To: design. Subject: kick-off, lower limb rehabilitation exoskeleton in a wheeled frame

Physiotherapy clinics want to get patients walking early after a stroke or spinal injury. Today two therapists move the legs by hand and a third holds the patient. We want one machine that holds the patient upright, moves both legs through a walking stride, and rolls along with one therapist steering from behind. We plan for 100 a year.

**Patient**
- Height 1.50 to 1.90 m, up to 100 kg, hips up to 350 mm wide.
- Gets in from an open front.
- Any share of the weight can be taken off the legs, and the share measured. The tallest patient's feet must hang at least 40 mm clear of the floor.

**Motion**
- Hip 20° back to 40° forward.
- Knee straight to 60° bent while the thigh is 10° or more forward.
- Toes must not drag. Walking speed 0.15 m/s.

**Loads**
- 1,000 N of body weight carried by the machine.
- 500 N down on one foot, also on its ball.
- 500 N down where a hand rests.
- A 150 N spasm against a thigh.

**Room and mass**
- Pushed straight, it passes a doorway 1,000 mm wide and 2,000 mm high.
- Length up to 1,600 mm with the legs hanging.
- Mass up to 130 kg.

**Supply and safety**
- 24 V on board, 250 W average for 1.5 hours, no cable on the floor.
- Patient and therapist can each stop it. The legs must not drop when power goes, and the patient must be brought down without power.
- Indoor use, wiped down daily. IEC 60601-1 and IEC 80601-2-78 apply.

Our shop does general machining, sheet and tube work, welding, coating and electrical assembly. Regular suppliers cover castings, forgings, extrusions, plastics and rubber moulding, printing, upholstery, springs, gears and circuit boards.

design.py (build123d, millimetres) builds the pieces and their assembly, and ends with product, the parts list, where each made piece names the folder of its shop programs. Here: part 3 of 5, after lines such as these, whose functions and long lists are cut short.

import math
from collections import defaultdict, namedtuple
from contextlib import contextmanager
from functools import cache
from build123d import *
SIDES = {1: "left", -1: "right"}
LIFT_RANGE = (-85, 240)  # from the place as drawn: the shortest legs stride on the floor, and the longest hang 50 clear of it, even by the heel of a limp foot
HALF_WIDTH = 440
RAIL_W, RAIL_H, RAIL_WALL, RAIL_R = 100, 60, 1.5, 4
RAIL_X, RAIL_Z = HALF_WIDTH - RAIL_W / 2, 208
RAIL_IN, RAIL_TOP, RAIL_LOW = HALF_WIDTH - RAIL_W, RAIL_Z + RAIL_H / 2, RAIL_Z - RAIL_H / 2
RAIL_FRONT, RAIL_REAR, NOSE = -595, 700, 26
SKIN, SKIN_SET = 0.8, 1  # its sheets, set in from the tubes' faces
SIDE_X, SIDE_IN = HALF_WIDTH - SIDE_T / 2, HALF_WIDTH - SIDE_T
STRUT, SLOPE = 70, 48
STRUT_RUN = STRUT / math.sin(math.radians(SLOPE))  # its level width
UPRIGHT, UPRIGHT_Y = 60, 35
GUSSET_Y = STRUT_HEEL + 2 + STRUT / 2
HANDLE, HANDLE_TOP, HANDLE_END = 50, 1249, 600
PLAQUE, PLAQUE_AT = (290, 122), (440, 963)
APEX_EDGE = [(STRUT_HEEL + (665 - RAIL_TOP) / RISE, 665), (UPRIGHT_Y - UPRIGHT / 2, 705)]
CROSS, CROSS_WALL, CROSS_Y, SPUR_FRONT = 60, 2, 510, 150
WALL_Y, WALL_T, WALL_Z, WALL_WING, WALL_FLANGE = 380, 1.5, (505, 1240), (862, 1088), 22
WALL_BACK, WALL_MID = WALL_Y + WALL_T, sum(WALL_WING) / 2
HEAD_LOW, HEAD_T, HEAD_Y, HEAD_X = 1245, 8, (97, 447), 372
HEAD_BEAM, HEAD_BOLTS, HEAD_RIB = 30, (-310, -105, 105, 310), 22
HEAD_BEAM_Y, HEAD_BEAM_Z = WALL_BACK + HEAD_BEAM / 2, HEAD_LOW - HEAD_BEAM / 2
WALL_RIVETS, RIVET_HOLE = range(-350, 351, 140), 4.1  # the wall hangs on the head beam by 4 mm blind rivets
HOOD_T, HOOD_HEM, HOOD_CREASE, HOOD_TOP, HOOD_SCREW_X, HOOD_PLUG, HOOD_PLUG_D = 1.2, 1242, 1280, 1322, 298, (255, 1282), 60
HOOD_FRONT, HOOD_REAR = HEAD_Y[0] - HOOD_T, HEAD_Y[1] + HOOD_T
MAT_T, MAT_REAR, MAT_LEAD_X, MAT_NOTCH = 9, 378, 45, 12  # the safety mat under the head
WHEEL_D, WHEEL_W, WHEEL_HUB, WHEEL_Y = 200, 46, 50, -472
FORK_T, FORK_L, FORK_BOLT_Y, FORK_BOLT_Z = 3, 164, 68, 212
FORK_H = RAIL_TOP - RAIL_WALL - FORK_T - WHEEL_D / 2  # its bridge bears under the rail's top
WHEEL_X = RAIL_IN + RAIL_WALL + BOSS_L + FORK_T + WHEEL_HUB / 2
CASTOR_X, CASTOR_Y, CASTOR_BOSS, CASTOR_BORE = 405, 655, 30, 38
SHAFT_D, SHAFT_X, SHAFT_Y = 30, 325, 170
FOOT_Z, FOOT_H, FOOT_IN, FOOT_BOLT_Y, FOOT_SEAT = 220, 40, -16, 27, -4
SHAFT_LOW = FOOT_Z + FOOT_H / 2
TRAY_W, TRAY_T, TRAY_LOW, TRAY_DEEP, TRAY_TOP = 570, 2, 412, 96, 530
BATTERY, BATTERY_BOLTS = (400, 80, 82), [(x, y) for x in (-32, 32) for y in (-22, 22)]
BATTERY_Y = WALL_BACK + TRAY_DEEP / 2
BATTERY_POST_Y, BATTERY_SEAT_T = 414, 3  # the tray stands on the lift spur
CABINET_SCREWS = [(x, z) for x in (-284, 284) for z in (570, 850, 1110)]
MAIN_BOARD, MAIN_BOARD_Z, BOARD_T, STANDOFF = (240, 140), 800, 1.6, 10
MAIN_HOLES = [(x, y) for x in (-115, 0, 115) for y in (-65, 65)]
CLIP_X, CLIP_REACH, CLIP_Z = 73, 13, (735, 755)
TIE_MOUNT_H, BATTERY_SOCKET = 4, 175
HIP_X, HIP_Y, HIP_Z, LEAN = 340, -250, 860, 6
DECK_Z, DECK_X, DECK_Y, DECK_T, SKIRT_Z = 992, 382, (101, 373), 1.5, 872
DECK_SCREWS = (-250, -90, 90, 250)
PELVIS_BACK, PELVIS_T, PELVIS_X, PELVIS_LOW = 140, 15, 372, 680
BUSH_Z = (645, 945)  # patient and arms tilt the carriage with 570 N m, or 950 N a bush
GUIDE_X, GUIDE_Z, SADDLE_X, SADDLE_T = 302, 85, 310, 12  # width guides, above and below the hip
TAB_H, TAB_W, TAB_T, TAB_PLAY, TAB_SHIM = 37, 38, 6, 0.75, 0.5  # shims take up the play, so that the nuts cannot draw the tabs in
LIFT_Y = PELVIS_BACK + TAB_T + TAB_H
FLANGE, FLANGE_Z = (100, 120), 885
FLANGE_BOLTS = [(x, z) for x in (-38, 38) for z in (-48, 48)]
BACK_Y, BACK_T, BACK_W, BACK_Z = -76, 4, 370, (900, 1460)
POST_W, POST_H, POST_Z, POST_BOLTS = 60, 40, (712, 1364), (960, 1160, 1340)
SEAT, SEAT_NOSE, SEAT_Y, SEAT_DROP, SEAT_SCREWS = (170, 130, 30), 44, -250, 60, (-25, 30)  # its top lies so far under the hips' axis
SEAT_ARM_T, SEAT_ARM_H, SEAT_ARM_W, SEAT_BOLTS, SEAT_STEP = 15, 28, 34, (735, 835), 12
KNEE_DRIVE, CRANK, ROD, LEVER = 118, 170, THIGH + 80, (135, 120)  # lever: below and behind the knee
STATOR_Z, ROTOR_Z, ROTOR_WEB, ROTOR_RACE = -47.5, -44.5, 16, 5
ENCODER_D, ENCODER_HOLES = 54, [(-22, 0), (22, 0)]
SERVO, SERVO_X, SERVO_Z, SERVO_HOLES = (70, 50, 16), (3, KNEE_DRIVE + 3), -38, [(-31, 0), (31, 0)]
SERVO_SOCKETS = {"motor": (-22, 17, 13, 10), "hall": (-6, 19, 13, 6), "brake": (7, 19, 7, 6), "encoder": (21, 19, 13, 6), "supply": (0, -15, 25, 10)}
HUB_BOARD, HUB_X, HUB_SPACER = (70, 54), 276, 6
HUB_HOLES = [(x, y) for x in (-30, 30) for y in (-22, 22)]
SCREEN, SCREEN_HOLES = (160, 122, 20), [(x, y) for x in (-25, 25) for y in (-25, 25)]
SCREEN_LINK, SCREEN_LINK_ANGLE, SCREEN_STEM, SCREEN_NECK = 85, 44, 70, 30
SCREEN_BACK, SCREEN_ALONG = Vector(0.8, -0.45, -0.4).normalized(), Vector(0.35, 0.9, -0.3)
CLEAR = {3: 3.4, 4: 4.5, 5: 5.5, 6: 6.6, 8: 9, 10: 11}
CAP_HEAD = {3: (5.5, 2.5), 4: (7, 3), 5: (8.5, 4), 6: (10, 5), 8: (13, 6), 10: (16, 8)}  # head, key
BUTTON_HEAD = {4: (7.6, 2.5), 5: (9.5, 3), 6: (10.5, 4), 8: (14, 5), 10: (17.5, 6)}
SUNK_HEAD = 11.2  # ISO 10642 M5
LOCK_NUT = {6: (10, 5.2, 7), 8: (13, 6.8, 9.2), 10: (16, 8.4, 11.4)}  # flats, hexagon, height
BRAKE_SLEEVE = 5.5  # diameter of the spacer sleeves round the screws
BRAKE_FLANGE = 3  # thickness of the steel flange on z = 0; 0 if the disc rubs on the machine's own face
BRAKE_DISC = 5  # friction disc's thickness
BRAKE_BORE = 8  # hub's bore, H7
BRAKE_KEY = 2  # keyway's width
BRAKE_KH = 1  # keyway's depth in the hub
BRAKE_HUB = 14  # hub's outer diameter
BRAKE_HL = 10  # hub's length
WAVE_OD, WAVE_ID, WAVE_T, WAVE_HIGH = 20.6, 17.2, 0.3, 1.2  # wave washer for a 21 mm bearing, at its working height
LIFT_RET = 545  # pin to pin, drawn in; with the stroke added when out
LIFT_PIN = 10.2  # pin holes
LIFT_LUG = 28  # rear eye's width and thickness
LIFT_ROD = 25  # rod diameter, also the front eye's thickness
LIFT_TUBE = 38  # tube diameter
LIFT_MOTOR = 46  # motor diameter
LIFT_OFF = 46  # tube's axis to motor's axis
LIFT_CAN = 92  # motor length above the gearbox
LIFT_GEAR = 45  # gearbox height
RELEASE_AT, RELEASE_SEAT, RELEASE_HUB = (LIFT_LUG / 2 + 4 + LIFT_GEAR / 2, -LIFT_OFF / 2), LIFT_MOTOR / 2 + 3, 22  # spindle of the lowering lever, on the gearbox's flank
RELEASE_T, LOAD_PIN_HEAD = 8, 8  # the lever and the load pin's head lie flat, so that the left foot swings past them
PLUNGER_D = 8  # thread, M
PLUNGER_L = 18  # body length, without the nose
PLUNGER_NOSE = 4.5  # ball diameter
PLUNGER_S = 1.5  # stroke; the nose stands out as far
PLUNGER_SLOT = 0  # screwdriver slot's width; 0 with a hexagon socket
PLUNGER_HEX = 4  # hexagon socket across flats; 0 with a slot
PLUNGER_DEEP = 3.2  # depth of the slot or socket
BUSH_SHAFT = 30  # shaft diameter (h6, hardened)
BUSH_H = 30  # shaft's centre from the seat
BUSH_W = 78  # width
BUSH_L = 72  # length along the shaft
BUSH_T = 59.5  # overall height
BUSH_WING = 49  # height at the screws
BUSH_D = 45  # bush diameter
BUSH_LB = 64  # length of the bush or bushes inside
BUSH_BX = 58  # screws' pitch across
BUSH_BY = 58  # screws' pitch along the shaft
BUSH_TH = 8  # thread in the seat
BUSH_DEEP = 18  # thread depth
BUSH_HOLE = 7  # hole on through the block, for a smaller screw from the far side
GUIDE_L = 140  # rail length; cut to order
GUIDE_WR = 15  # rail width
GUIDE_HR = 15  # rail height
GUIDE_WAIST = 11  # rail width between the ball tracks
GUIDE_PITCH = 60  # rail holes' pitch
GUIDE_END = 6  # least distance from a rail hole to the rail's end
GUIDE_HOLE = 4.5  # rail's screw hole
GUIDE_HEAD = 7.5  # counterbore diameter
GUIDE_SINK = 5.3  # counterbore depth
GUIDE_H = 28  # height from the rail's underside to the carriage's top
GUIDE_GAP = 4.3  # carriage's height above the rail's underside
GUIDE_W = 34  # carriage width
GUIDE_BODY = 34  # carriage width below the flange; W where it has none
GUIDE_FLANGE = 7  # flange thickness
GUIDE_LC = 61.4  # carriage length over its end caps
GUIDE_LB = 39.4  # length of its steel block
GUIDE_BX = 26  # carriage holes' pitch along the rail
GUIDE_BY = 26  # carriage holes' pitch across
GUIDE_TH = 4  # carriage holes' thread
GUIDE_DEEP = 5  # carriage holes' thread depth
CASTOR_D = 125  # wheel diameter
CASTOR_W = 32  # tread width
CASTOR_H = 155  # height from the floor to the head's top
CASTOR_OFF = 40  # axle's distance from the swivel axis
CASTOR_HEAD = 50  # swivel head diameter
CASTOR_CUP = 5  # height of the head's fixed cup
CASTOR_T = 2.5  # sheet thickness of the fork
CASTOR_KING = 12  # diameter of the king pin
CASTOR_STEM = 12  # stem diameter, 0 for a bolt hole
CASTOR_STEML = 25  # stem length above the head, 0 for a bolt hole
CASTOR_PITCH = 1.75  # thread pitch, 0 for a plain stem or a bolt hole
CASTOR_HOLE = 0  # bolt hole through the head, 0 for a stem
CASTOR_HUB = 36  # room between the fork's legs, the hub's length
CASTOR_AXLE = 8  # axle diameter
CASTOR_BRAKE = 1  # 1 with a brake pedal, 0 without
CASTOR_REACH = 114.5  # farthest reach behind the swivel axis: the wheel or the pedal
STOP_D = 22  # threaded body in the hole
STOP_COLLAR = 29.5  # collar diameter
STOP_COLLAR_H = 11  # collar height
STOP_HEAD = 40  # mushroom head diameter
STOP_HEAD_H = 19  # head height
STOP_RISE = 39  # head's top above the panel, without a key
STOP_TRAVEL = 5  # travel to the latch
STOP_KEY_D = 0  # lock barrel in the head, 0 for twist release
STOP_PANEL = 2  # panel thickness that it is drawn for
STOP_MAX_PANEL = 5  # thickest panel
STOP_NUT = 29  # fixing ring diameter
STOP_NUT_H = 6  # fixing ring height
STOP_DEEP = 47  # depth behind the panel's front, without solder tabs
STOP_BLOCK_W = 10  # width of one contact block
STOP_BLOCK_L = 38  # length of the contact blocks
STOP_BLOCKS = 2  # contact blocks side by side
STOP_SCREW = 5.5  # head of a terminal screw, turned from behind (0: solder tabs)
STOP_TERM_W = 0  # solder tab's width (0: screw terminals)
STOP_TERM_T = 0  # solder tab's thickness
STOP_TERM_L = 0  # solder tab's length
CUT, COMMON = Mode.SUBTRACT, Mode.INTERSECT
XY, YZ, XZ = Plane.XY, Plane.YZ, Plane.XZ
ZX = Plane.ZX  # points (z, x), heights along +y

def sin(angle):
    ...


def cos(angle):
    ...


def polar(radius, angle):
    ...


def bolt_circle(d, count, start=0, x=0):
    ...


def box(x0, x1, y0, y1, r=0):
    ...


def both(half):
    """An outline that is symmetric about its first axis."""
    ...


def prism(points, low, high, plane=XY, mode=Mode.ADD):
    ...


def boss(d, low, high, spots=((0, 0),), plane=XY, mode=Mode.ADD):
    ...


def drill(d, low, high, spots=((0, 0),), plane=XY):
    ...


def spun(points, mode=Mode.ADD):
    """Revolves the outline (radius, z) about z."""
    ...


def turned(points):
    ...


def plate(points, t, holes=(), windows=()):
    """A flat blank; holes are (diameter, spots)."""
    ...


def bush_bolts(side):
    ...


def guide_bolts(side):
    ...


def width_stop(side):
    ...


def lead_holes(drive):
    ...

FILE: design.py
def make_brake_rotor(brake):
    with BuildPart() as rotor:
        with Locations((0, 0, BRAKE_FLANGE + BRAKE_DISC / 2)):
            Cylinder((brake.pcd - BRAKE_SLEEVE) / 2 - 1, BRAKE_DISC)
        with Locations((0, 0, BRAKE_FLANGE + BRAKE_HL / 2)):
            Cylinder(BRAKE_HUB / 2, BRAKE_HL)
            Cylinder(BRAKE_BORE / 2, BRAKE_HL, mode=Mode.SUBTRACT)
            Box(BRAKE_KEY, BRAKE_BORE / 2 + BRAKE_KH, BRAKE_HL, align=(Align.CENTER, Align.MIN, Align.CENTER), mode=Mode.SUBTRACT)
    return rotor.part


def make_lift_housing():
    low = LIFT_LUG / 2 + 4  # gearbox's underside
    top = LIFT_RET - LIFT_ROD / 2 - LIFT_PIN / 2 - 4
    with BuildPart() as housing:
        with BuildSketch(Plane.XY.offset(low)):
            with Locations((-LIFT_OFF / 2, 0)):
                SlotCenterToCenter(LIFT_OFF, LIFT_MOTOR + 6)
        extrude(amount=LIFT_GEAR)
        fillet(housing.edges().group_by(Axis.Z)[0] + housing.edges().group_by(Axis.Z)[-1], 2.5)
        with BuildSketch(Plane.XY.offset(low + LIFT_GEAR * 0.6)):
            with Locations((-LIFT_OFF / 2, 0)):
                SlotCenterToCenter(LIFT_OFF, LIFT_MOTOR + 7)
                SlotCenterToCenter(LIFT_OFF, LIFT_MOTOR + 5, mode=Mode.SUBTRACT)
        extrude(amount=0.6, mode=Mode.SUBTRACT)  # gearbox joint
        with Locations((0, 0, low / 2 + 1)):
            Box(LIFT_LUG, LIFT_LUG, low + 2)
        with Locations(Location((0, 0, 0), (90, 0, 0))):
            Cylinder(LIFT_LUG / 2, LIFT_LUG)
            Cylinder(LIFT_PIN / 2, 2 * LIFT_LUG, mode=Mode.SUBTRACT)
        with Locations((-LIFT_OFF * 0.9, 0, low - 5)):
            Cylinder(5, 12)  # cable gland
        boss(8, RELEASE_SEAT - 2, RELEASE_SEAT + RELEASE_T, [RELEASE_AT], ZX)
        boss(14, RELEASE_SEAT + RELEASE_T, RELEASE_SEAT + RELEASE_T + 2, [RELEASE_AT], ZX)
        with Locations((0, 0, (low + LIFT_GEAR + top) / 2)):
            Cylinder(LIFT_TUBE / 2, top - low - LIFT_GEAR)
        with Locations((0, 0, top - 7)):
            Cylinder(LIFT_TUBE / 2 + 1.5, 14)  # end cap with the wiper
        with Locations((0, 0, low + LIFT_GEAR - 2)):
            Cylinder(LIFT_ROD / 2 + 0.15, LIFT_RET, align=(Align.CENTER, Align.CENTER, Align.MIN), mode=Mode.SUBTRACT)
    return housing.part


def make_lift_motor():
    with BuildPart() as motor:
        with Locations((-LIFT_OFF, 0, LIFT_LUG / 2 + 4 + LIFT_GEAR)):
            Cylinder(LIFT_MOTOR / 2 - 2, LIFT_CAN, align=(Align.CENTER, Align.CENTER, Align.MIN))
            fillet(motor.edges().group_by(Axis.Z)[-1], 3)
    return motor.part


def make_lift_rod():
    with BuildPart() as rod:
        with Locations((0, 0, LIFT_RET + LIFT_ROD / 2)):
            Cylinder(LIFT_ROD / 2, LIFT_RET + LIFT_ROD / 2 - LIFT_LUG / 2 - 4 - LIFT_GEAR, align=(Align.CENTER, Align.CENTER, Align.MAX))
        chamfer(rod.edges().group_by(Axis.Z)[-1], 2)
        with Locations(Location((0, 0, LIFT_RET), (90, 0, 0))):
            Cylinder(LIFT_PIN / 2, 2 * LIFT_ROD, mode=Mode.SUBTRACT)
    return rod.part


def make_lift_release():
    """The hand lever that lets the rod sink against the actuator's brake."""
    (z, x), face = RELEASE_AT, RELEASE_SEAT + RELEASE_T
    with BuildPart() as part:
        boss(RELEASE_HUB, RELEASE_SEAT, face, [RELEASE_AT], ZX)
        prism([(z - 8, x), (z + 8, x), (z + 38, x - 230, 8), (z + 14, x - 233, 8)], RELEASE_SEAT, face, ZX)
        drill(8, RELEASE_SEAT, face, [RELEASE_AT], ZX)
    return part.part


def make_load_pin():
    """Its flat head, on z = 0, holds the amplifier and reaches down along -x to the spur, which keeps the gauges upright."""
    with BuildPart() as part:
        spun([(0, 0), *shank(10, 57)])
        prism(box(0.5 - TAB_H, 11, -11, 11, 2), 0, LOAD_PIN_HEAD)
    return part.part


def make_safety_mat():
    """Covers the head's underside and the hood's hem, all over the rising deck."""
    x, hem = HEAD_X + HOOD_T, HOOD_HEM - HEAD_LOW - 0.5
    with BuildPart() as part:
        prism(box(-x, x, HOOD_FRONT, MAT_REAR, 4), -MAT_T, hem)
        prism(box(4 - x, x - 4, HEAD_Y[0] + 2, MAT_REAR, 4), hem, 0)
        drill(SHAFT_D + 1, -MAT_T, 0, [(s * SHAFT_X, SHAFT_Y) for s in SIDES])
    return part.part


def make_seat():
    """x backward. The sitting bones rest on its broad end, and the thighs swing on either side of its nose."""
    x, y, nose = SEAT[0] / 2, SEAT[1] / 2, SEAT_NOSE / 2
    with BuildPart() as part:
        prism(both([(-x, nose, 18), (-25, nose + 4, 60), (30, y, 45), (x, y, 40)]), 0, SEAT[2])
        fillet(part.edges().group_by(Axis.Z)[-1], 14)
        drill(8, 0, 14, [(spot, 0) for spot in SEAT_SCREWS])
    return part.part


def make_plunger_body():
    r = PLUNGER_NOSE / 2
    lip = 0.12 * r
    mouth = math.sqrt(r * r - max(0, r - PLUNGER_S - lip) ** 2) + 0.02
    with BuildPart() as body:
        with Locations((0, 0, -PLUNGER_L / 2)):
            Cylinder(PLUNGER_D / 2, PLUNGER_L)
        chamfer(body.edges().filter_by(GeomType.CIRCLE), 0.08 * PLUNGER_D)
        with Locations((0, 0, -lip / 2)):
            Cylinder(mouth, lip, mode=Mode.SUBTRACT)  # rolled in, keeps the ball
        with Locations((0, 0, -lip - 0.3 * PLUNGER_L)):
            Cylinder(r + 0.05, 0.6 * PLUNGER_L, mode=Mode.SUBTRACT)  # room for the spring
        if PLUNGER_SLOT:
            with Locations((0, 0, PLUNGER_DEEP / 2 - PLUNGER_L)):
                Box(2 * PLUNGER_D, PLUNGER_SLOT, PLUNGER_DEEP, mode=Mode.SUBTRACT)
        else:
            with BuildSketch(Plane.XY.offset(-PLUNGER_L)):
                RegularPolygon(PLUNGER_HEX / 2, 6, major_radius=False)
            extrude(amount=PLUNGER_DEEP, mode=Mode.SUBTRACT)
    return body.part


def make_plunger_ball():
    with BuildPart() as ball:
        with Locations((0, 0, PLUNGER_S - PLUNGER_NOSE / 2)):
            Sphere(PLUNGER_NOSE / 2)
    return ball.part


def make_bush_block():
    with BuildPart() as block:
        with BuildSketch(Plane.XZ):  # an extrusion: two wings and a raised middle over the bush
            with BuildLine():
                Polyline((0, 0), (BUSH_W / 2, 0), (BUSH_W / 2, BUSH_WING), (BUSH_D * 0.45, BUSH_WING), (BUSH_D * 0.35, BUSH_T), (0, BUSH_T), close=True)
            make_face()
            mirror(about=Plane.YZ)
        extrude(amount=BUSH_L / 2, both=True)
        with Locations(Location((0, 0, BUSH_H), (90, 0, 0))):
            Cylinder(BUSH_D / 2, BUSH_L, mode=Mode.SUBTRACT)
            Cylinder(BUSH_D / 2, BUSH_LB)  # the bush, held by a retaining ring at each end
            Cylinder(BUSH_D * 0.3 + BUSH_SHAFT * 0.2, BUSH_LB, mode=Mode.SUBTRACT)
            Cylinder(BUSH_D * 0.3 + BUSH_SHAFT * 0.2, BUSH_LB - BUSH_D * 0.06)
            Cylinder(BUSH_SHAFT / 2 + 0.02, BUSH_L, mode=Mode.SUBTRACT)
        with GridLocations(BUSH_BX, BUSH_BY, 2, 2):
            Cylinder(BUSH_HOLE / 2, BUSH_T, align=(Align.CENTER, Align.CENTER, Align.MIN), mode=Mode.SUBTRACT)
            Cylinder(BUSH_TH / 2, BUSH_DEEP, align=(Align.CENTER, Align.CENTER, Align.MIN), mode=Mode.SUBTRACT)
    return block.part


def guide_helper(length, play):  # the rail's section, grown by the play, drawn along x
    w, n, h = GUIDE_WR / 2 + play, GUIDE_WAIST / 2 + play, GUIDE_HR
    with BuildPart() as bar:
        with BuildSketch(Plane.YZ):
            with BuildLine():
                Polyline((0, -play), (w, -play), (w, h * 0.45), (n, h * 0.58), (n, h * 0.68), (w, h * 0.8), (w, h * 0.95 + play), (w - h * 0.05, h + play), (0, h + play), close=True)
            make_face()
            mirror(about=Plane.YZ)
        extrude(amount=length / 2, both=True)
    return bar.part


def make_guide_rail():
    count = int((GUIDE_L - 2 * GUIDE_END) // GUIDE_PITCH) + 1
    with BuildPart() as rail:
        add(guide_helper(GUIDE_L, 0))
        with Locations((0, 0, GUIDE_HR)):
            with GridLocations(GUIDE_PITCH, 1, count, 1):
                CounterBoreHole(GUIDE_HOLE / 2, GUIDE_HEAD / 2, GUIDE_SINK)
    return rail.part

def make_guide_carriage():
    with BuildPart() as carriage:
        with Locations((0, 0, GUIDE_H)):
            Box(GUIDE_LB, GUIDE_BODY, GUIDE_H - GUIDE_GAP, align=(Align.CENTER, Align.CENTER, Align.MAX))
            Box(GUIDE_LB, GUIDE_W, GUIDE_FLANGE, align=(Align.CENTER, Align.CENTER, Align.MAX))
        chamfer(carriage.edges().filter_by(Axis.X).group_by(Axis.Z)[-1], GUIDE_H * 0.02)
        with Locations((0, 0, GUIDE_GAP)):  # the plastic end caps, a little smaller than the block
            Box(GUIDE_LC, GUIDE_BODY * 0.97, (GUIDE_H - GUIDE_GAP) * 0.95, align=(Align.CENTER, Align.CENTER, Align.MIN))
        with Locations((GUIDE_LC / 2 - GUIDE_H * 0.04, 0, GUIDE_GAP), (GUIDE_H * 0.04 - GUIDE_LC / 2, 0, GUIDE_GAP)):  # the line between cap and end seal
            Box(0.3, GUIDE_W, GUIDE_H, align=(Align.CENTER, Align.CENTER, Align.MIN), mode=Mode.SUBTRACT)
            Box(0.3, GUIDE_BODY * 0.94, (GUIDE_H - GUIDE_GAP) * 0.92, align=(Align.CENTER, Align.CENTER, Align.MIN))
        add(guide_helper(GUIDE_LC, 0.15), mode=Mode.SUBTRACT)
        with Locations((0, 0, GUIDE_H - GUIDE_DEEP / 2)):
            with GridLocations(GUIDE_BX, GUIDE_BY, 2, 2):
                Cylinder(GUIDE_TH / 2, GUIDE_DEEP, mode=Mode.SUBTRACT)
    return carriage.part


def make_castor_head():
    down = (Align.CENTER, Align.CENTER, Align.MAX)
    with BuildPart() as head:
        Cylinder(CASTOR_HEAD / 2, CASTOR_CUP, align=down)
        fillet(head.edges().sort_by(Axis.Z)[-1], CASTOR_CUP * 0.5)
        Cylinder(CASTOR_KING / 2, CASTOR_CUP + CASTOR_T + 2.4, align=down)
        with Locations((0, 0, -CASTOR_CUP - CASTOR_T - 0.4)):
            Cylinder(CASTOR_KING / 2 + 2.5, 2, align=down)  # the king pin's riveted end, under the fork
        if CASTOR_HOLE:
            Cylinder(CASTOR_HOLE / 2, 3 * CASTOR_H, mode=Mode.SUBTRACT)
        else:
            Cylinder(CASTOR_STEM / 2, CASTOR_STEML, align=(Align.CENTER, Align.CENTER, Align.MIN))
            chamfer(head.edges().sort_by(Axis.Z)[-1], 1)
            if not CASTOR_PITCH:  # groove of the spring ring
                with Locations((0, 0, CASTOR_STEML * 0.7)):
                    Torus(CASTOR_STEM / 2 + 0.4, 1, mode=Mode.SUBTRACT)
    return head.part


def make_castor_fork():
    top = -CASTOR_CUP - 0.2
    axle = CASTOR_D / 2 - CASTOR_H
    with BuildPart() as fork:
        with BuildSketch(Plane.XY.offset(top)):
            Circle(CASTOR_HEAD / 2)
            Rectangle(CASTOR_HEAD * 0.7, CASTOR_HUB + 2 * CASTOR_T)
        extrude(amount=-CASTOR_T)
        for s in (-1, 1):  # the legs trail back to the axle
            with BuildSketch(Plane.XZ.offset(s * (CASTOR_HUB + CASTOR_T) / 2)):
                with Locations((0, top - CASTOR_T / 2)):
                    Rectangle(CASTOR_HEAD * 0.7, CASTOR_T)
                with Locations((CASTOR_OFF, axle)):
                    Circle(CASTOR_AXLE * 1.3)
                make_hull()
            extrude(amount=CASTOR_T / 2, both=True)
        if CASTOR_BRAKE:  # the pedal lies over the wheel, drawn released
            with BuildSketch(Plane.XZ):
                with Locations((CASTOR_OFF, axle)):
                    Circle(CASTOR_D / 2 + 4.5)
                    Circle(CASTOR_D / 2 + 2, mode=Mode.SUBTRACT)
                    with Locations((0, CASTOR_D / 2)):
                        Rectangle(CASTOR_D * 0.54, CASTOR_D * 0.3, mode=Mode.INTERSECT)
                with Locations((CASTOR_REACH, axle + CASTOR_D * 0.42 + 1.5)):
                    Rectangle(CASTOR_REACH - CASTOR_OFF - CASTOR_D * 0.25, 3, align=(Align.MAX, Align.MIN))
            extrude(amount=CASTOR_HUB / 2, both=True)
        with Locations(Location((CASTOR_OFF, 0, axle), (90, 0, 0))):
            Cylinder(CASTOR_AXLE / 2, CASTOR_HUB + 2 * CASTOR_T)
            Cylinder(CASTOR_AXLE * 0.85, CASTOR_HUB + 2 * CASTOR_T + CASTOR_AXLE * 0.8)  # axle heads
            Cylinder(CASTOR_AXLE * 0.85, CASTOR_HUB, mode=Mode.SUBTRACT)
            Cylinder(CASTOR_AXLE / 2, CASTOR_HUB)
        Cylinder(CASTOR_KING / 2 + 0.1, 2 * (CASTOR_CUP + CASTOR_T + 0.2), mode=Mode.SUBTRACT)
    return fork.part


def make_castor_wheel():
    with BuildPart() as wheel:
        with Locations(Location((CASTOR_OFF, 0, CASTOR_D / 2 - CASTOR_H), (90, 0, 0))):
            Cylinder(CASTOR_D / 2, CASTOR_W)
            fillet(wheel.edges().filter_by(GeomType.CIRCLE), CASTOR_W * 0.2)
            Cylinder(CASTOR_D * 0.37, CASTOR_W, mode=Mode.SUBTRACT)
            Cylinder(CASTOR_D * 0.37, CASTOR_W * 0.5)  # the wheel's web, set in from the tread
            Cylinder(CASTOR_AXLE * 1.15, CASTOR_HUB - 0.4)
            Cylinder(CASTOR_AXLE / 2 + 0.1, CASTOR_HUB, mode=Mode.SUBTRACT)
    return wheel.part


def make_stop_body():
    with BuildPart() as body:
        Cylinder(STOP_COLLAR / 2, STOP_COLLAR_H, align=(Align.CENTER, Align.CENTER, Align.MIN))
        fillet(body.edges().group_by(Axis.Z)[-1], 1.2)
        Cylinder(STOP_D / 2, STOP_MAX_PANEL + STOP_NUT_H + 2, rotation=(180, 0, 0), align=(Align.CENTER, Align.CENTER, Align.MIN))
        with Locations((0, 0, STOP_COLLAR_H)):
            Cylinder(0.41 * STOP_D + 0.15, 2 * STOP_TRAVEL + 2, mode=Mode.SUBTRACT)  # the head's stem slides here
    return body.part


def make_stop_head():
    with BuildPart() as head:
        with Locations((0, 0, STOP_RISE - STOP_HEAD_H / 2)):
            Cylinder(STOP_HEAD / 2, STOP_HEAD_H)
        fillet(head.edges().group_by(Axis.Z)[-1], 0.5 * STOP_HEAD_H)
        fillet(head.edges().group_by(Axis.Z)[0], 1.5)
        with Locations((0, 0, STOP_COLLAR_H - 0.8)):
            Cylinder(0.41 * STOP_D, STOP_RISE - STOP_COLLAR_H - 2, align=(Align.CENTER, Align.CENTER, Align.MIN))
        if STOP_KEY_D:
            with Locations((0, 0, STOP_RISE - 1)):
                Cylinder(STOP_KEY_D / 2, 5, align=(Align.CENTER, Align.CENTER, Align.MIN))
            with Locations((0, 0, STOP_RISE + 4)):
                Box(2, 0.55 * STOP_KEY_D, 6, mode=Mode.SUBTRACT)  # keyway
        else:
            with BuildSketch(Plane.XY.offset(STOP_RISE)):  # arrows that show the way to turn
                for a in (0, 120, 240):
                    SlotArc(CenterArc((0, 0), 0.19 * STOP_HEAD, a, 60), 0.035 * STOP_HEAD)
                    with Locations(Location((0.19 * STOP_HEAD * math.cos(math.radians(a)), 0.19 * STOP_HEAD * math.sin(math.radians(a)), 0), (0, 0, a + 30))):
                        RegularPolygon(0.07 * STOP_HEAD, 3)
            extrude(amount=-0.7, mode=Mode.SUBTRACT)
    return head.part


def make_stop_nut():
    with BuildPart() as nut:
        with Locations((0, 0, -STOP_PANEL - STOP_NUT_H / 2)):
            Cylinder(STOP_NUT / 2, STOP_NUT_H)
            with PolarLocations(STOP_NUT / 2, 12):
                Cylinder(0.05 * STOP_NUT, STOP_NUT_H, mode=Mode.SUBTRACT)
            Cylinder(STOP_D / 2, STOP_NUT_H, mode=Mode.SUBTRACT)
    return nut.part


def make_stop_contacts():
    top = -STOP_MAX_PANEL - STOP_NUT_H - 2
    with BuildPart() as contacts:
        with Locations((0, 0, top - 3)):
            Box(STOP_COLLAR, STOP_COLLAR, 6)  # coupling on the body's end
        fillet(contacts.edges().filter_by(Axis.Z), 2)
        with Locations((0, 0, (top - 6 - STOP_DEEP) / 2)):
            with GridLocations(STOP_BLOCK_W, 0, STOP_BLOCKS, 1):
                Box(STOP_BLOCK_W - 0.3, STOP_BLOCK_L, STOP_DEEP + top - 6)
        if STOP_SCREW:
            with GridLocations(STOP_BLOCK_W, STOP_BLOCK_L, STOP_BLOCKS, 2):
                with Locations((0, 0, 8 - STOP_DEEP)):
                    Box(4.5, 12, 4.5, mode=Mode.SUBTRACT)  # the wire goes in at the block's end
            with GridLocations(STOP_BLOCK_W, STOP_BLOCK_L - 10, STOP_BLOCKS, 2):
                with Locations((0, 0, -STOP_DEEP)):
                    Cylinder(STOP_SCREW / 2 + 0.5, 6, mode=Mode.SUBTRACT)
                with Locations((0, 0, 2.2 - STOP_DEEP)):
                    Cylinder(STOP_SCREW / 2, 2.4)  # terminal screw, sunk
                with Locations((0, 0, 1 - STOP_DEEP)):
                    Box(STOP_SCREW, 1, 1.6, mode=Mode.SUBTRACT)
        else:
            with Locations((0, 0, -STOP_DEEP - STOP_TERM_L / 2)):
                with GridLocations(STOP_BLOCK_W, STOP_BLOCK_L - 1.6 * STOP_TERM_W, STOP_BLOCKS, 2):
                    Box(STOP_TERM_W, STOP_TERM_T, STOP_TERM_L)
    return contacts.part


def make_motor_leads(drive):
    """The Hall board, and the sleeves in which the phase and Hall leads pass the housing's end wall."""
    motor = drive.motor
    top = (motor.length + motor.stack) / 2
    with BuildPart() as part:
        spun(box(motor.gap_d / 2 + 0.5, motor.od / 2 - 2.2, top, top + 1.2))
        boss(4.4, top + 1.2, STATOR_Z - drive.end + 1, lead_holes(drive))
    return part.part


def make_rotor_race(seat, land, track):
    """A ring of the 6801 bearing, by its radii."""
    middle, deep = ROTOR_RACE / 2, track - land
    return turned([(seat, 0), (land, 0), (land, middle - deep), (track, middle), (land, middle + deep), (land, ROTOR_RACE), (seat, ROTOR_RACE)])


def make_wave_washer():
    wave = (WAVE_HIGH - WAVE_T) / 2
    rims = [Edge.make_spline([(*polar(d / 2, a), wave + wave * cos(3 * a)) for a in range(0, 360, 10)], periodic=True) for d in (WAVE_ID, WAVE_OD)]
    with BuildPart() as part:
        extrude(Face.make_surface_from_curves(*rims), amount=WAVE_T, dir=(0, 0, 1))
    return part.part


def socket(key, top, depth):
    prism([polar(key / 2 / cos(30), 60 * k) for k in range(6)], top - depth, top, mode=CUT)


def shank(d, length):
    return [(d / 2, 0), (d / 2, 0.1 * d - length), (0.4 * d, -length), (0, -length)]


def make_cap_screw(d, length):
    head, key = CAP_HEAD[d]
    with BuildPart() as part:
        spun([(0, d), (head / 2 - 0.1 * d, d), (head / 2, 0.9 * d), (head / 2, 0), *shank(d, length)])
        socket(key, d, 0.6 * d)
    return part.part


def make_button_screw(d, length):
    head, key = BUTTON_HEAD[d]
    with BuildPart() as part:
        spun([(0, 0.55 * d), (0.42 * d, 0.55 * d), (0.45 * head, 0.22 * d), (head / 2, 0.08 * d), (head / 2, 0), *shank(d, length)])
        socket(key, 0.55 * d, 0.35 * d)
    return part.part


def make_sunk_screw(d, length):
    with BuildPart() as part:
        spun([(0, 0), (SUNK_HEAD / 2, 0), (d / 2, (d - SUNK_HEAD) / 2), *shank(d, length)[1:]])
        socket(3, 0, 2)
    return part.part


def make_tapping_screw(d, length):
    with BuildPart() as part:
        spun([(0, 0.8 * d), (0.6 * d, 0.8 * d), (0.95 * d, 0.48 * d), (0.95 * d, 0), (d / 2, 0), (d / 2, 0.8 * d - length), (0.1 * d, -length), (0, -length)])
        for a, b in ((0.5, 0.1), (0.1, 0.5)):
            prism(box(-a * d, a * d, -b * d, b * d), 0.4 * d, d, mode=CUT)
    return part.part


def make_set_screw(d, length):
    with BuildPart() as part:
        spun([(0, 0), *shank(d, length)])
        socket(d / 2, 0, d / 2)
    return part.part


def make_shoulder_screw(d, length, thread, thread_length, head, height):
    """The shoulder seats on z = 0."""
    with BuildPart() as part:
        spun([(0, length + height), (head / 2, length + height), (head / 2, length), (d / 2 - 0.02, length), (d / 2 - 0.02, 0), *shank(thread, thread_length)])
        socket(d / 2, length + height, 0.6 * height)
    return part.part


def make_wing_screw(length):
    with BuildPart() as part:
        spun([(0, 10), (6, 10), (7.5, 0), *shank(6, length)])
        prism([(-5, 3), (5, 3), (17, 10, 3), (15, 20, 4), (0, 12, 6), (-15, 20, 4), (-17, 10, 3)], -2.5, 2.5, XZ)
    return part.part


def make_star_knob(length):
    with BuildPart() as part:
        spun([(0, 20), (16, 20, 3), (16, 10, 2), (7, 10), (7, 0), *shank(6, length)])
        drill(10, 9, 21, bolt_circle(36, 7))
    return part.part


def make_nut(d, flats, height):
    return plate([polar(flats / 2 / cos(30), 60 * k) for k in range(6)], height, [(d, [(0, 0)])])


def make_lock_nut(d):
    flats, hexagon, height = LOCK_NUT[d]
    with BuildPart() as part:
        prism([polar(flats / 2 / cos(30), 60 * k) for k in range(6)], 0, hexagon)
        boss(0.9 * flats, hexagon, height)
        drill(d, 0, height)
    return part.part


def make_dome_nut(d, flats):
    with BuildPart() as part:
        prism([polar(flats / 2 / cos(30), 60 * k) for k in range(6)], 0, 0.8 * d)
        spun([(0, 0), (0.475 * flats, 0), (0.475 * flats, 2 * d, 0.45 * flats), (0, 2 * d)])
        drill(d, 0, 1.2 * d)
    return part.part


def make_clinch_nut(d, neck, body):
    return turned([(d / 2, -0.9), (neck / 2, -0.9), (neck / 2, 0), (body / 2, 0), (body / 2, 2), (d / 2, 2)])


def make_dowel(d, length):
    return turned([(0, 0), (d / 2 - 0.4, 0), (d / 2 + 0.005, 0.8), (d / 2 + 0.005, length - 0.8), (d / 2 - 0.4, length), (0, length)])


def make_rivet(d, grip):
    head = [(0, 0.6 * d), (0.6 * d, 0.6 * d, 0.55 * d), (0.875 * d, 0), (d / 2, 0)]
    return turned(head + [(p[0], -grip - p[1], *p[2:]) for p in reversed(head)])


def make_blind_rivet(grip):
    """As set, with what stays of its mandrel."""
    return turned([(0, 1.7), (2.4, 1.7), (4.2, 0.6), (4.2, 0), (2, 0), (2, -grip), (2.9, -grip), (2.9, -grip - 2), (1.8, -grip - 5), (0, -grip - 5)])


def make_key():
    return plate(box(-4, 4, -1, 1, 1), 2)


def make_ankle_bush():
    return turned([(9.02, -4.9), (10.04, -4.9), (10.04, 0), (13, 0), (13, 1), (9.02, 1)])


def make_pole_wheel():
    """Its plastic hub is 0.1 tight on the rotor shaft."""
    return turned([(3.94, 0), (7, 0), (7, 2.5), (15, 2.5), (15, 10.5), (6, 10.5), (6, 4.5), (3.94, 4.5)])


def make_front_wheel():
    r, w = WHEEL_D / 2, WHEEL_W / 2
    with BuildPart() as part:
        spun(both([(10.05, WHEEL_HUB / 2 - 1), (22, WHEEL_HUB / 2 - 1), (26, 9), (66, 7), (70, w - 3), (78, w - 3), (78, w), (r, w, 19)]))
        for k in range(6):
            prism([(*polar(30, 60 * k), 5), (*polar(68, 60 * k - 20), 6), (*polar(68, 60 * k + 20), 6)], -w, w, mode=CUT)
    return part.part


def make_tube_plug(w, h, wall):
    with BuildPart() as part:
        prism(box(-w / 2, w / 2, -h / 2, h / 2, 3), 0, 4)
        prism(box(wall - w / 2, w / 2 - wall, wall - h / 2, h / 2 - wall, 2), -12, 0)
        prism(box(wall + 2 - w / 2, w / 2 - wall - 2, wall + 2 - h / 2, h / 2 - wall - 2, 1), -12, 0, mode=CUT)
    return part.part


def make_hood_plug():
    r = HOOD_PLUG_D / 2
    return turned([(0, 0), (r - 1.3, 0), (r - 1.3, -8), (r - 0.5, -8), (r + 0.4, -HOOD_T - 0.6), (r - 0.1, -HOOD_T - 0.1), (r - 0.1, 0), (r + 6, 0), (r + 4, 2.5), (0, 2.5)])


def make_gland(d):
    with BuildPart() as part:
        spun([(d / 2, -9), (8, -9), (8, 0), (9.5, 0), (9.5, 21, 4), (d / 2, 21)])
        prism([polar(11.5, 60 * k) for k in range(6)], 0, 5)
        drill(d, 0, 5)
    return part.part


def make_panel_nut(d):
    return plate([polar(0.6 * d + 3, 60 * k) for k in range(6)], 5, [(d, [(0, 0)])])


def make_cable_clip(d):
    """The screw is on the origin, and the cable runs along y beside it."""
    r = d / 2 + 1.5
    with BuildPart() as part:
        prism(box(-CLIP_REACH, 7, -6, 6), 0, 1.5)
        boss(2 * r, -6, 6, [(-CLIP_REACH, r)], XZ)
        drill(d, -6, 6, [(-CLIP_REACH, r)], XZ)
        drill(5.3, 0, 2)
    return part.part


def make_tie_mount():
    """The cable lies along y, and the tie passes under the bridge."""
    with BuildPart() as part:
        prism(box(-6.25, 6.25, -6.25, 6.25, 1), 0, 1.2)
        prism(box(-2, 2, -3.5, 3.5), 0, TIE_MOUNT_H)
        prism(box(-2, 2, -2, 2), 1.2, 2.8, mode=CUT)
    return part.part


def make_rotary_switch():
    with BuildPart() as part:
        spun([(0, -38), (10.5, -38), (10.5, -14), (11, -14), (11, 0), (15, 0), (14, 10), (0, 10)])
        prism(box(-3.5, 3.5, -13, 13, 3), 10, 24)
    return part.part


def make_charge_socket():
    with BuildPart() as part:
        spun([(0, -26), (10, -26), (10, -14), (11, -14), (11, 0), (14, 0), (13, 3), (8, 3), (8, -6), (0, -6)])
        drill(2.4, -16, -6, bolt_circle(8, 3, 90))
    return part.part


def make_battery():
    x, y, z = BATTERY
    with BuildPart() as part:
        prism(box(-x / 2, x / 2, -y / 2, y / 2, 6), 0, z)
        fillet(part.edges().group_by(Axis.Z)[-1], 3)
        prism(box(BATTERY_SOCKET - 13, BATTERY_SOCKET + 13, -7, 7, 2), z, z + 6)  # XT90 socket
        drill(5, 0, 10, BATTERY_BOLTS)
    return part.part


def make_servo_drive():
    x, y, z = SERVO
    with BuildPart() as part:
        prism(box(-x / 2, x / 2, -y / 2, y / 2, 3), 0, z - 2)
        for a, b, w, h in SERVO_SOCKETS.values():
            prism(box(a - w / 2, a + w / 2, b - h / 2, b + h / 2), z - 2, z)
        drill(CLEAR[3], 0, z, SERVO_HOLES)
    return part.part


def make_screen():
    """Its back is on z = 0, and it looks toward -z."""
    x, y, z = SCREEN
    with BuildPart() as part:
        prism(box(-x / 2, x / 2, -y / 2, y / 2, 8), -z, -5)
        fillet(part.edges().group_by(Axis.Z)[-1], 4)
        prism(box(-52, 52, -42, 42, 8), -5, 0)
        prism(box(9 - x / 2, x / 2 - 9, 9 - y / 2, y / 2 - 9), -z, 1 - z, mode=CUT)
        drill(4, -8, 0, SCREEN_HOLES)
    return part.part


def screen_seat():
    """The screen's back, seen from the ball head's pivot."""
    return Plane(Vector(0, 0, SCREEN_STEM) - SCREEN_BACK * SCREEN_NECK, SCREEN_ALONG - SCREEN_BACK * SCREEN_ALONG.dot(SCREEN_BACK), SCREEN_BACK)


def make_ball_head():
    with BuildPart() as part:
        prism(box(-11, 11, -11, 24, 5), -6, 6, YZ)
        boss(20, 20, SCREEN_STEM)
        with Locations((0, 0, SCREEN_STEM)):
            Sphere(14)
        boss(11, 0, SCREEN_NECK, plane=screen_seat())
        prism(box(-32, 32, -32, 32, 6), 0, 3, screen_seat())
        drill(CLEAR[4], 0, 3, SCREEN_HOLES, screen_seat())
        drill(6, -6, 6, plane=YZ)
    return part.part


def make_strap_loop(width, t):
    """A flat ring round straps that run along x."""
    with BuildPart() as part:
        prism(box(-width / 2 - 3, width / 2 + 3, -t / 2 - 3, t / 2 + 3, 2.5), -3.5, 3.5, YZ)
        prism(box(-width / 2, width / 2, -t / 2, t / 2), -4, 4, YZ, CUT)
    return part.part


def make_belt_ring():
    return plate(box(-8, 8, -50, 50, 5), 3, windows=[box(-4, 4, -45, 45, 2)])


def make_buckle_socket(size):
    deep = size.socket - 1.6 * size.bar - size.slot  # the pocket for the prongs
    with BuildPart() as socket:
        with BuildSketch():
            with Locations((-size.socket / 2, 0)):
                RectangleRounded(size.socket, size.w, 0.1 * size.w)
            for side in (-1, 1):  # bays where fingers reach the prongs
                with Locations((-size.ring - 0.45 * (deep - size.ring), side * size.w * 0.62)):
                    Ellipse(0.42 * (deep - size.ring), 0.27 * size.w, mode=Mode.SUBTRACT)
        extrude(amount=size.h)
        with BuildSketch(Plane.XZ):  # side view: thinner towards the strap
            Polygon((0, 0), (0, size.h), (-deep * 0.7, size.h), (-size.socket, 0.72 * size.h), (-size.socket, 0.28 * size.h), (-deep * 0.7, 0), align=None)
        extrude(amount=size.w, both=True, mode=Mode.INTERSECT)
        fillet(socket.faces().sort_by(Axis.Z)[-1].edges() + socket.faces().sort_by(Axis.Z)[0].edges(), 0.06 * size.h)
        with Locations((-deep / 2, 0, size.h / 2)):
            Box(deep, 0.84 * size.w, size.h - 2 * size.wall, mode=Mode.SUBTRACT)
        with Locations((-size.ring - 0.43 * (deep - size.ring), 0, size.h / 2)):  # the windows at the sides
            Box(0.86 * (deep - size.ring), size.w + 1, size.h - 2 * size.wall, mode=Mode.SUBTRACT)
        with Locations((-size.socket + size.bar + size.slot / 2, 0)):
            Box(size.slot, size.strap + 1, 3 * size.h, mode=Mode.SUBTRACT)
    return socket.part


def make_buckle_plug(size):
    tip, base = size.socket - 1.6 * size.bar - size.slot - 1, size.length - size.socket
    arm, thick = 0.42 * size.w - 0.2, 0.09 * size.w
    with BuildPart() as plug:
        with BuildSketch(Plane.XY.offset(size.wall + 0.2)):
            for side in (-1, 1):  # prongs, each with a shoulder behind the socket's mouth
                with BuildLine():
                    Polyline((1, side * (arm - thick)), (1, side * arm), (-size.ring - 0.2, side * arm), (-size.ring - 0.2, side * size.w / 2))
                    Spline((-size.ring - 0.2, side * size.w / 2), (-0.5 * (size.ring + tip), side * 0.47 * size.w), (-tip, side * 0.24 * size.w))
                    Polyline((-tip, side * 0.24 * size.w), (-tip, side * 0.17 * size.w), (-0.5 * (size.ring + tip), side * (arm - thick)), (1, side * (arm - thick)))
                make_face()
            with Locations((1 - tip * 0.42, 0)):
                Rectangle(tip * 0.84, 0.12 * size.w)  # the guide between them
        extrude(amount=size.h - 2 * size.wall - 0.4)
        with BuildSketch(Plane.XZ):  # side view of the half that stays outside
            Polygon((0.1, 0), (0.1, size.h), (0.2 * base, size.h), (base, 0.7 * size.h), (base, 0.3 * size.h), (0.2 * base, 0), align=None)
        extrude(amount=size.w / 2, both=True)
        fillet(plug.edges().group_by(Axis.X)[-1].filter_by(Axis.Z), 0.1 * size.w)
        with Locations(*[(base - size.bar - size.slot / 2 - k * (size.bar + size.slot), 0) for k in (0, 1)]):
            Box(size.slot, size.strap + 1, 3 * size.h, mode=Mode.SUBTRACT)
    return plug.part


def board(size, holes):
    return plate(box(-size[0] / 2, size[0] / 2, -size[1] / 2, size[1] / 2), BOARD_T, [(3.2, holes)])


def make_main_board():
    return board(MAIN_BOARD, MAIN_HOLES)


def make_hub_board():
    return board(HUB_BOARD, HUB_HOLES)


def make_encoder_board():
    r = ENCODER_D / 2
    return plate(box(-r, r, -r, r, r), BOARD_T, [(2.4, ENCODER_HOLES)])


def make_lift_shaft():
    r, length = SHAFT_D / 2 - 0.005, HEAD_LOW - SHAFT_LOW
    return turned([(11, 25), (5, 25), (5, 0), (r - 1, 0), (r, 1), (r, length - 1), (r - 1, length), (5, length), (5, length - 25), (11, length - 25)])


# ======== Putting it together ========
# Machine screws without a lock nut go in with medium threadlocker, but for those that set a length or a cuff. Round seats are bonded with retaining compound, and part when warmed.
PLACES, BODIES = defaultdict(list), defaultdict(list)
JOINS, JOINTS, STOPS, LOOPS, COUPLES, FOLLOWERS, SPRINGS, DRIVES, TOOLS, WHEELS, HARNESSES = ([] for _ in range(11))
STEPS = [[]]
FRAME = Location()
X, Y, Z = Vector(1, 0, 0), Vector(0, 1, 0), Vector(0, 0, 1)
LEG = Plane((HIP_X, HIP_Y, HIP_Z), Y, (cos(LEAN), 0, -sin(LEAN))).location
PELVIS = Plane((0, PELVIS_BACK, HIP_Z), X, -Y).location
WALL = Plane((0, WALL_BACK, 0), -X, Y).location


def at(frame, x=0, y=0, z=0, up=Z, along=None):
    return frame * Plane((x, y, z), along or (Y if abs(up.X) > 0.9 else X), up).location


def heading(frame, vector, side=1):
    v = Plane(frame).from_local_coords(vector) - frame.position
    return [round(c, 6) for c in (side * v.X, v.Y, v.Z)]


def point(frame, x=0, y=0, z=0, side=1):
    v = Plane(frame).from_local_coords((x, y, z))
    return [round(c, 4) for c in (side * v.X, v.Y, v.Z)]


def handed(place, side, flip="y"):
    """A place on the left, carried to that side for a piece that is symmetric in (or mirrored along) its axis flip."""
    if side > 0:
        return place
    p = Plane(place)
    x, z = (Vector(-v.X, v.Y, v.Z) * (-1 if flip == name else 1) for v, name in ((p.x_dir, "x"), (p.z_dir, "z")))
    return Plane((-p.origin.X, p.origin.Y, p.origin.Z), x, z).location


def fit(piece, body, places, side=1, flip="y", way=Z, travel=60, **how):
    """One step of assembly: copies of a piece, which come from way in their own coordinates. Gives their names."""
    many, names = places if isinstance(places, list) else [places], []
    for place in many:
        PLACES[piece].append(handed(place, side, flip))
        names.append(f"{piece}-{len(PLACES[piece])}")
    BODIES[body] += names
    STEPS[-1].append({"put": list(names), **(how or {"from": heading(many[0], way, side), "travel": travel})})
    return names if many is places else names[0]


def unit(parts, place, *more, **how):
    """The parts of a bought unit, which go in as one."""
    names = [fit(piece, body, place, *more, **how) for piece, body in parts.items()]
    STEPS[-1][-len(names):] = [{**STEPS[-1][-1], "put": names}]
    return names


@contextmanager
def group(name, way, travel):
    STEPS.append([])
    yield
    steps = STEPS.pop()
    STEPS[-1] += [{"group": name, "steps": steps}, {"put": ["@" + name], "from": list(way), "travel": travel}]


def join(kind, first, *others):
    JOINS.extend([first, other, kind] for other in others)
    return first


def joint(name, kind, on, moves, place, axis, side=1, **more):
    way = [v * (side if kind == "hinge" else 1) for v in heading(place, axis, side)]
    JOINTS.append({"name": name, "type": kind, "on": on, "moves": moves, "at": point(place, side=side), "axis": way, **more})


def from_pose(limits, value):
    return [limit - value for limit in limits]


def weld_side(side):
    """MIG welded in a jig; the sheets are TIG welded and ground flush."""
    def put(piece, place, flip="y", **how):
        return fit(piece, "frame", place, side, flip, **how)

    rail = put(f"{SIDES[side].title()} rail", at(FRAME, RAIL_X, 0, RAIL_Z, Y, X), "x", way=X, travel=150)
    join("weld", rail, put("Castor boss", at(FRAME, CASTOR_X, CASTOR_Y, CASTOR_H), way=-Z, travel=90),
         *put("Weld boss", [at(FRAME, RAIL_IN, SHAFT_Y + y, FOOT_Z, X) for y in (-FOOT_BOLT_Y, FOOT_BOLT_Y)], way=-Z))
    heel = put("Heel cap", at(FRAME, RAIL_X, RAIL_REAR, RAIL_Z, Z, Y), way=X, travel=250)
    cheeks = [fit("Heel cheek", "frame", at(FRAME, side * RAIL_X + x, RAIL_REAR, RAIL_Z, X), way=way) for x, way in ((-RAIL_W / 2, -Z), (RAIL_W / 2 - SKIN, Z))]
    join("weld", rail, *cheeks, join("weld", heel, *cheeks))
    posts = [put(piece, at(FRAME, SIDE_X, y, RAIL_TOP, Z, Y)) for piece, y in (("Gusset", GUSSET_Y), ("Upright", UPRIGHT_Y))]
    strut = put("Strut", at(FRAME, SIDE_X, RAIL_FRONT + STRUT_RUN / 2, RAIL_TOP, Vector(0, cos(SLOPE), sin(SLOPE)), Vector(0, sin(SLOPE), -cos(SLOPE))), way=-X)
    handle = put("Handle", at(FRAME, SIDE_X, HANDLE_END, HANDLE_TOP - HANDLE / 2, Y, -Z))
    join("weld", rail, strut, *posts)
    join("weld", strut, handle, *posts)
    edge = Vector(0, *APEX_EDGE[1]) - Vector(0, *APEX_EDGE[0])
    apex = join("weld", put("Apex rim", at(FRAME, SIDE_X, *APEX_EDGE[0], X.cross(edge).normalized(), edge), way=-Y), posts[1])
    rims = [put(piece, at(FRAME, SIDE_X, along=Y), way=-Y) for piece in ("Side rim", "Notch rim")]
    for x, way in ((SIDE_IN + SKIN_SET, -Z), (HALF_WIDTH - SKIN_SET - SKIN, Z)):
        place = at(FRAME, side * x - SKIN * (side < 0), up=X)
        join("weld", fit("Apex plate", "frame", place, way=way * side), strut, posts[1], apex)
        join("weld", fit("Side plate", "frame", place, way=way * side), strut, posts[1], handle, *rims)
    return rail, handle, f"Side plate-{len(PLACES['Side plate']) - 1}"


def weld_frame():
    rails, handles, plates = zip(*[weld_side(side) for side in SIDES])
    cross = join("weld", fit("Cross tube", "frame", at(FRAME, 0, CROSS_Y, RAIL_Z, X), way=Y, travel=100), *rails)
    spur = join("weld", fit("Lift spur", "frame", at(FRAME, 0, SPUR_FRONT, RAIL_Z, Y), way=-Z), cross)
    join("weld", spur, *fit("Lift tab", "frame", [at(FRAME, s * (LIFT_LUG / 2 + TAB_PLAY), LIFT_Y, RAIL_TOP, X * s, Z) for s in SIDES], way=X))
    post = join("weld", fit("Battery post", "frame", at(FRAME, 0, BATTERY_POST_Y, RAIL_TOP, Z, Y)), spur)
    join("weld", post, fit("Battery seat", "frame", at(FRAME, 0, BATTERY_Y, TRAY_LOW - BATTERY_SEAT_T)))
    beam = fit("Head beam", "frame", at(FRAME, 0, HEAD_BEAM_Y, HEAD_BEAM_Z, X), way=Y)
    join("weld", beam, *handles, *fit("Weld boss", "frame", [at(FRAME, x, HEAD_BEAM_Y, HEAD_LOW, -Z) for x in HEAD_BOLTS], way=-Z))
    with group("rear wall", Y, 300):
        wall = fit("Rear wall", "frame", at(WALL, 0, WALL_MID, -WALL_T))
        join("press", wall, *fit("Clinch nut M4", "frame", [at(WALL, x, z, -WALL_T, -Z) for x, z in CABINET_SCREWS]),
             *fit("Clinch standoff", "frame", [at(WALL, x, MAIN_BOARD_Z + z, -WALL_T) for x, z in MAIN_HOLES], way=-Z))
    STEPS[-1][-1] = {"put": ["@rear wall"], "path": [[0, 0, -HEAD_BEAM], [0, 300, 0]]}
    join("glue", wall, *plates)
    fit("Wall rivet", "frame", [at(FRAME, x, WALL_Y, HEAD_BEAM_Z, -Y) for x in WALL_RIVETS])
    join("glue", "Side plate-2", fit("Plaque", "frame", at(FRAME, HALF_WIDTH - SKIN_SET, *PLAQUE_AT, X)))
    join("press", spur, fit("Spur plug", "frame", at(FRAME, 0, SPUR_FRONT, RAIL_Z, -Y)))
    for side, rail, handle in zip(SIDES, rails, handles):
        fit_running_gear(side, rail, handle)


def fit_running_gear(side, rail, handle):
    name = SIDES[side]
    join("glue", rail, fit("Nose cap", "frame", at(FRAME, RAIL_X, RAIL_FRONT, RAIL_Z), side, "x", -Y))
    join("press", handle, fit("Handle plug", "frame", at(FRAME, SIDE_X, HANDLE_END, HANDLE_TOP - HANDLE / 2, Y, Z), side))
    axle, cheek = at(FRAME, WHEEL_X, WHEEL_Y, WHEEL_D / 2), WHEEL_HUB / 2 + FORK_T
    bolts = [(y, FORK_BOLT_Z - WHEEL_D / 2) for y in (-FORK_BOLT_Y, FORK_BOLT_Y)]
    with group(f"{name} wheel", -Z, 100):
        cheeks = fit("Fork cheek", "frame", [at(axle, way * WHEEL_HUB / 2, up=X * way, along=Z) for way in (-1, 1)], side)
        join("weld", fit("Fork bridge", "frame", at(axle, z=FORK_H), side), *cheeks)
        join("weld", cheeks[0], *fit("Weld boss", "frame", [at(axle, -cheek, y, z, -X) for y, z in bolts], side))
        tyre, _ = unit({"Front wheel": f"{name} wheel", "Wheel sleeve": "frame"}, at(axle, up=X), side, way=-Y, travel=150)
        fit("Button screw M10x70", "frame", at(axle, cheek, up=X), side, travel=80)
        fit("Lock nut M10", "frame", at(axle, -cheek, up=-X), side)
    STEPS[-1][-1] = {"put": [f"@{name} wheel"], "path": [[7 * side, 0, 0], [0, 0, -100]]}
    fit("Black screw M8x16", "frame", [at(axle, RAIL_IN - WHEEL_X, y, z, -X) for y, z in bolts], side)
    joint(f"{name} wheel", "hinge", "frame", f"{name} wheel", axle, X, side)
    stem = at(FRAME, CASTOR_X, CASTOR_Y, CASTOR_H, Z, Y)
    *_, roller = unit({"Castor head": "frame", "Castor fork": f"{name} castor", "Castor wheel": f"{name} castor wheel"}, stem, side, way=-Z)
    joint(f"{name} castor", "hinge", "frame", f"{name} castor", stem, Z, side)
    joint(f"{name} castor wheel", "hinge", f"{name} castor", f"{name} castor wheel", at(stem, CASTOR_OFF, 0, CASTOR_D / 2 - CASTOR_H), -Y, side)
    WHEELS.extend([[f"{name} wheel", tyre], [f"{name} castor wheel", roller]])
    foot = at(FRAME, SHAFT_X, SHAFT_Y, FOOT_Z)
    fit("Shaft foot", "frame", foot, side, way=-X)
    fit("Screw M8x30", "frame", [at(foot, FOOT_SEAT, y, 0, -X) for y in (-FOOT_BOLT_Y, FOOT_BOLT_Y)], side)


def fit_width_guide(side):
    name = SIDES[side]
    fit("Ball bush", "carriage", [at(PELVIS, SHAFT_X, z - HIP_Z, 0, -Z) for z in BUSH_Z], side)
    fit("Button screw M8x30", "carriage", [at(PELVIS, x, y, PELVIS_T) for x, y in bush_bolts(1)], side)
    for z in (-GUIDE_Z, GUIDE_Z):
        rail = fit("Guide rail", "carriage", at(PELVIS, GUIDE_X, z, PELVIS_T), side)
        fit("Screw M4x20", "carriage", [at(PELVIS, x, y, PELVIS_T + GUIDE_HR - GUIDE_SINK) for x, y in guide_bolts(1) if y == z], side)
        fit("Guide carriage", f"{name} arm", at(PELVIS, SADDLE_X, z, PELVIS_T), side, way=X, travel=110)
    return join("press", fit("Dowel 6x30", "carriage", at(PELVIS, *width_stop(1), 2), side), "Pelvis plate-1")

def fit_carriage():
    flange, pin = at(PELVIS, 0, FLANGE_Z - HIP_Z), RAIL_TOP + TAB_H
    eye = pin + LIFT_RET - LIFT_RANGE[0]
    base = at(FRAME, 0, LIFT_Y, pin, Z, -Y)
    case, *_, ram = unit({"Lift housing": "frame", "Lift motor": "frame", "Lift release": "frame", "Lift rod": "carriage"}, base, path=[[0, 0, 40], [150, 0, 0]])
    PLACES["Lift rod"][0] = at(base, z=-LIFT_RANGE[0])
    with group("carriage", -Y, 400):
        fit("Pelvis plate", "carriage", PELVIS)
        stops = {side: fit_width_guide(side) for side in SIDES}
        with group("lift clevis", Y, 60):
            join("weld", fit("Post flange", "carriage", at(flange, z=-TAB_T)),
                 *fit("Lift tab", "carriage", [at(FRAME, s * (LIFT_ROD / 2 + TAB_PLAY), LIFT_Y - TAB_H, eye, X * s, Y) for s in SIDES], way=X))
        with group("back post", -Y, 60):
            front = fit("Post flange", "carriage", at(flange, z=PELVIS_T))
            arm = fit("Back arm", "carriage", at(flange, z=PELVIS_T + TAB_T, along=Y))
            post = fit("Back post", "carriage", at(FRAME, 0, BACK_Y + POST_H / 2, FLANGE_Z, Z, Y), way=-X)
            join("weld", arm, front, post)
            join("weld", post, *fit("Weld boss", "carriage", [at(FRAME, 0, BACK_Y, z, Y) for z in POST_BOLTS], way=-Z))
            join("weld", post, *fit("Seat boss", "carriage", [at(FRAME, 0, BACK_Y, z, Y) for z in SEAT_BOLTS], way=-Z))
            for z, up in zip(POST_Z, (-Z, Z)):
                join("press", post, fit("Post plug", "carriage", at(FRAME, 0, BACK_Y + POST_H / 2, z, up, Y)))
        fit("Screw M8x40", "carriage", [at(flange, x, y, PELVIS_T + TAB_T) for x, y in FLANGE_BOLTS])
        fit("Lock nut M8", "carriage", [at(flange, x, y, -TAB_T, -Z) for x, y in FLANGE_BOLTS])
        deck = fit("Deck", "carriage", at(FRAME, 0, sum(DECK_Y) / 2, DECK_Z), travel=140)
        fit("Button screw M4x10", "carriage", [at(FRAME, x, PELVIS_BACK - PELVIS_T / 2, DECK_Z) for x in DECK_SCREWS])
        join("snap", deck, *fit("Shaft ring", "carriage", [at(FRAME, s * SHAFT_X, SHAFT_Y, DECK_Z) for s in SIDES]))
    fit("Lift shaft", "frame", [at(FRAME, s * SHAFT_X, SHAFT_Y, SHAFT_LOW) for s in SIDES], travel=850)
    feet = [at(FRAME, s * SHAFT_X, SHAFT_Y, FOOT_Z - FOOT_H / 2, -Z) for s in SIDES]
    fit("Washer M10", "frame", feet)
    fit("Screw M10x60", "frame", [at(foot, z=2) for foot in feet], travel=70)
    for piece, body, z, width, mouth in (("Load pin", "frame", pin, LIFT_LUG, -40), ("Screw M10x60", "carriage", eye, LIFT_ROD, 40)):
        x = width / 2 + TAB_PLAY + TAB_T
        fit("Clevis shim", body, [at(FRAME, s * width / 2, LIFT_Y, z, X * s) for s in SIDES], path=[[0, mouth, 0], [150, 0, 0]])
        fit(piece, body, at(FRAME, x, LIFT_Y, z, X, Z), travel=120)
        fit("Lock nut M10", body, at(FRAME, -x, LIFT_Y, z, -X))
    joint("lift", "slide", "frame", "carriage", at(FRAME, SHAFT_X, SHAFT_Y, HIP_Z), Z, range=list(LIFT_RANGE))
    DRIVES.append({"joint": "lift", "by": [case, ram], "rated": 4000, "peak": 4000, "speed": 10, "brake": True})

    mat = fit("Safety mat", "frame", at(FRAME, z=HEAD_LOW))
    join("glue", fit("Head plate", "frame", at(FRAME, z=HEAD_LOW)), mat)
    fit("Screw M10x30", "frame", [at(FRAME, s * SHAFT_X, SHAFT_Y, HEAD_LOW + HEAD_T) for s in SIDES])
    fit("Button screw M8x20", "frame", [at(FRAME, x, HEAD_BEAM_Y, HEAD_LOW + HEAD_T) for x in HEAD_BOLTS])
    with group("head hood", Z, 100):
        hood = fit("Head hood", "frame", at(FRAME, along=Y))
        ends = [fit("Hood end", "frame", at(FRAME, s * HEAD_X - HOOD_T * (s < 0), up=X), way=Z * s) for s in SIDES]
        join("weld", hood, *ends)
        for s, end in zip(SIDES, ends):
            join("snap", end, fit("Hood plug", "frame", at(FRAME, HEAD_X + HOOD_T, *HOOD_PLUG, X), s))
    for y, up in ((HOOD_FRONT, -Y), (HOOD_REAR, Y)):
        fit("Button screw M4x10", "frame", [at(FRAME, s * HOOD_SCREW_X, y, HEAD_LOW + HEAD_T / 2, up) for s in SIDES])
    return stops


def drive_place(side, axis):
    return handed(at(LEG, KNEE_DRIVE * (axis == "knee")), side, "x")


def sized(piece, axis):
    """The name of a piece that the hip drive has in a size of its own."""
    return f"Hip {piece.lower()}" if axis == "hip" else piece
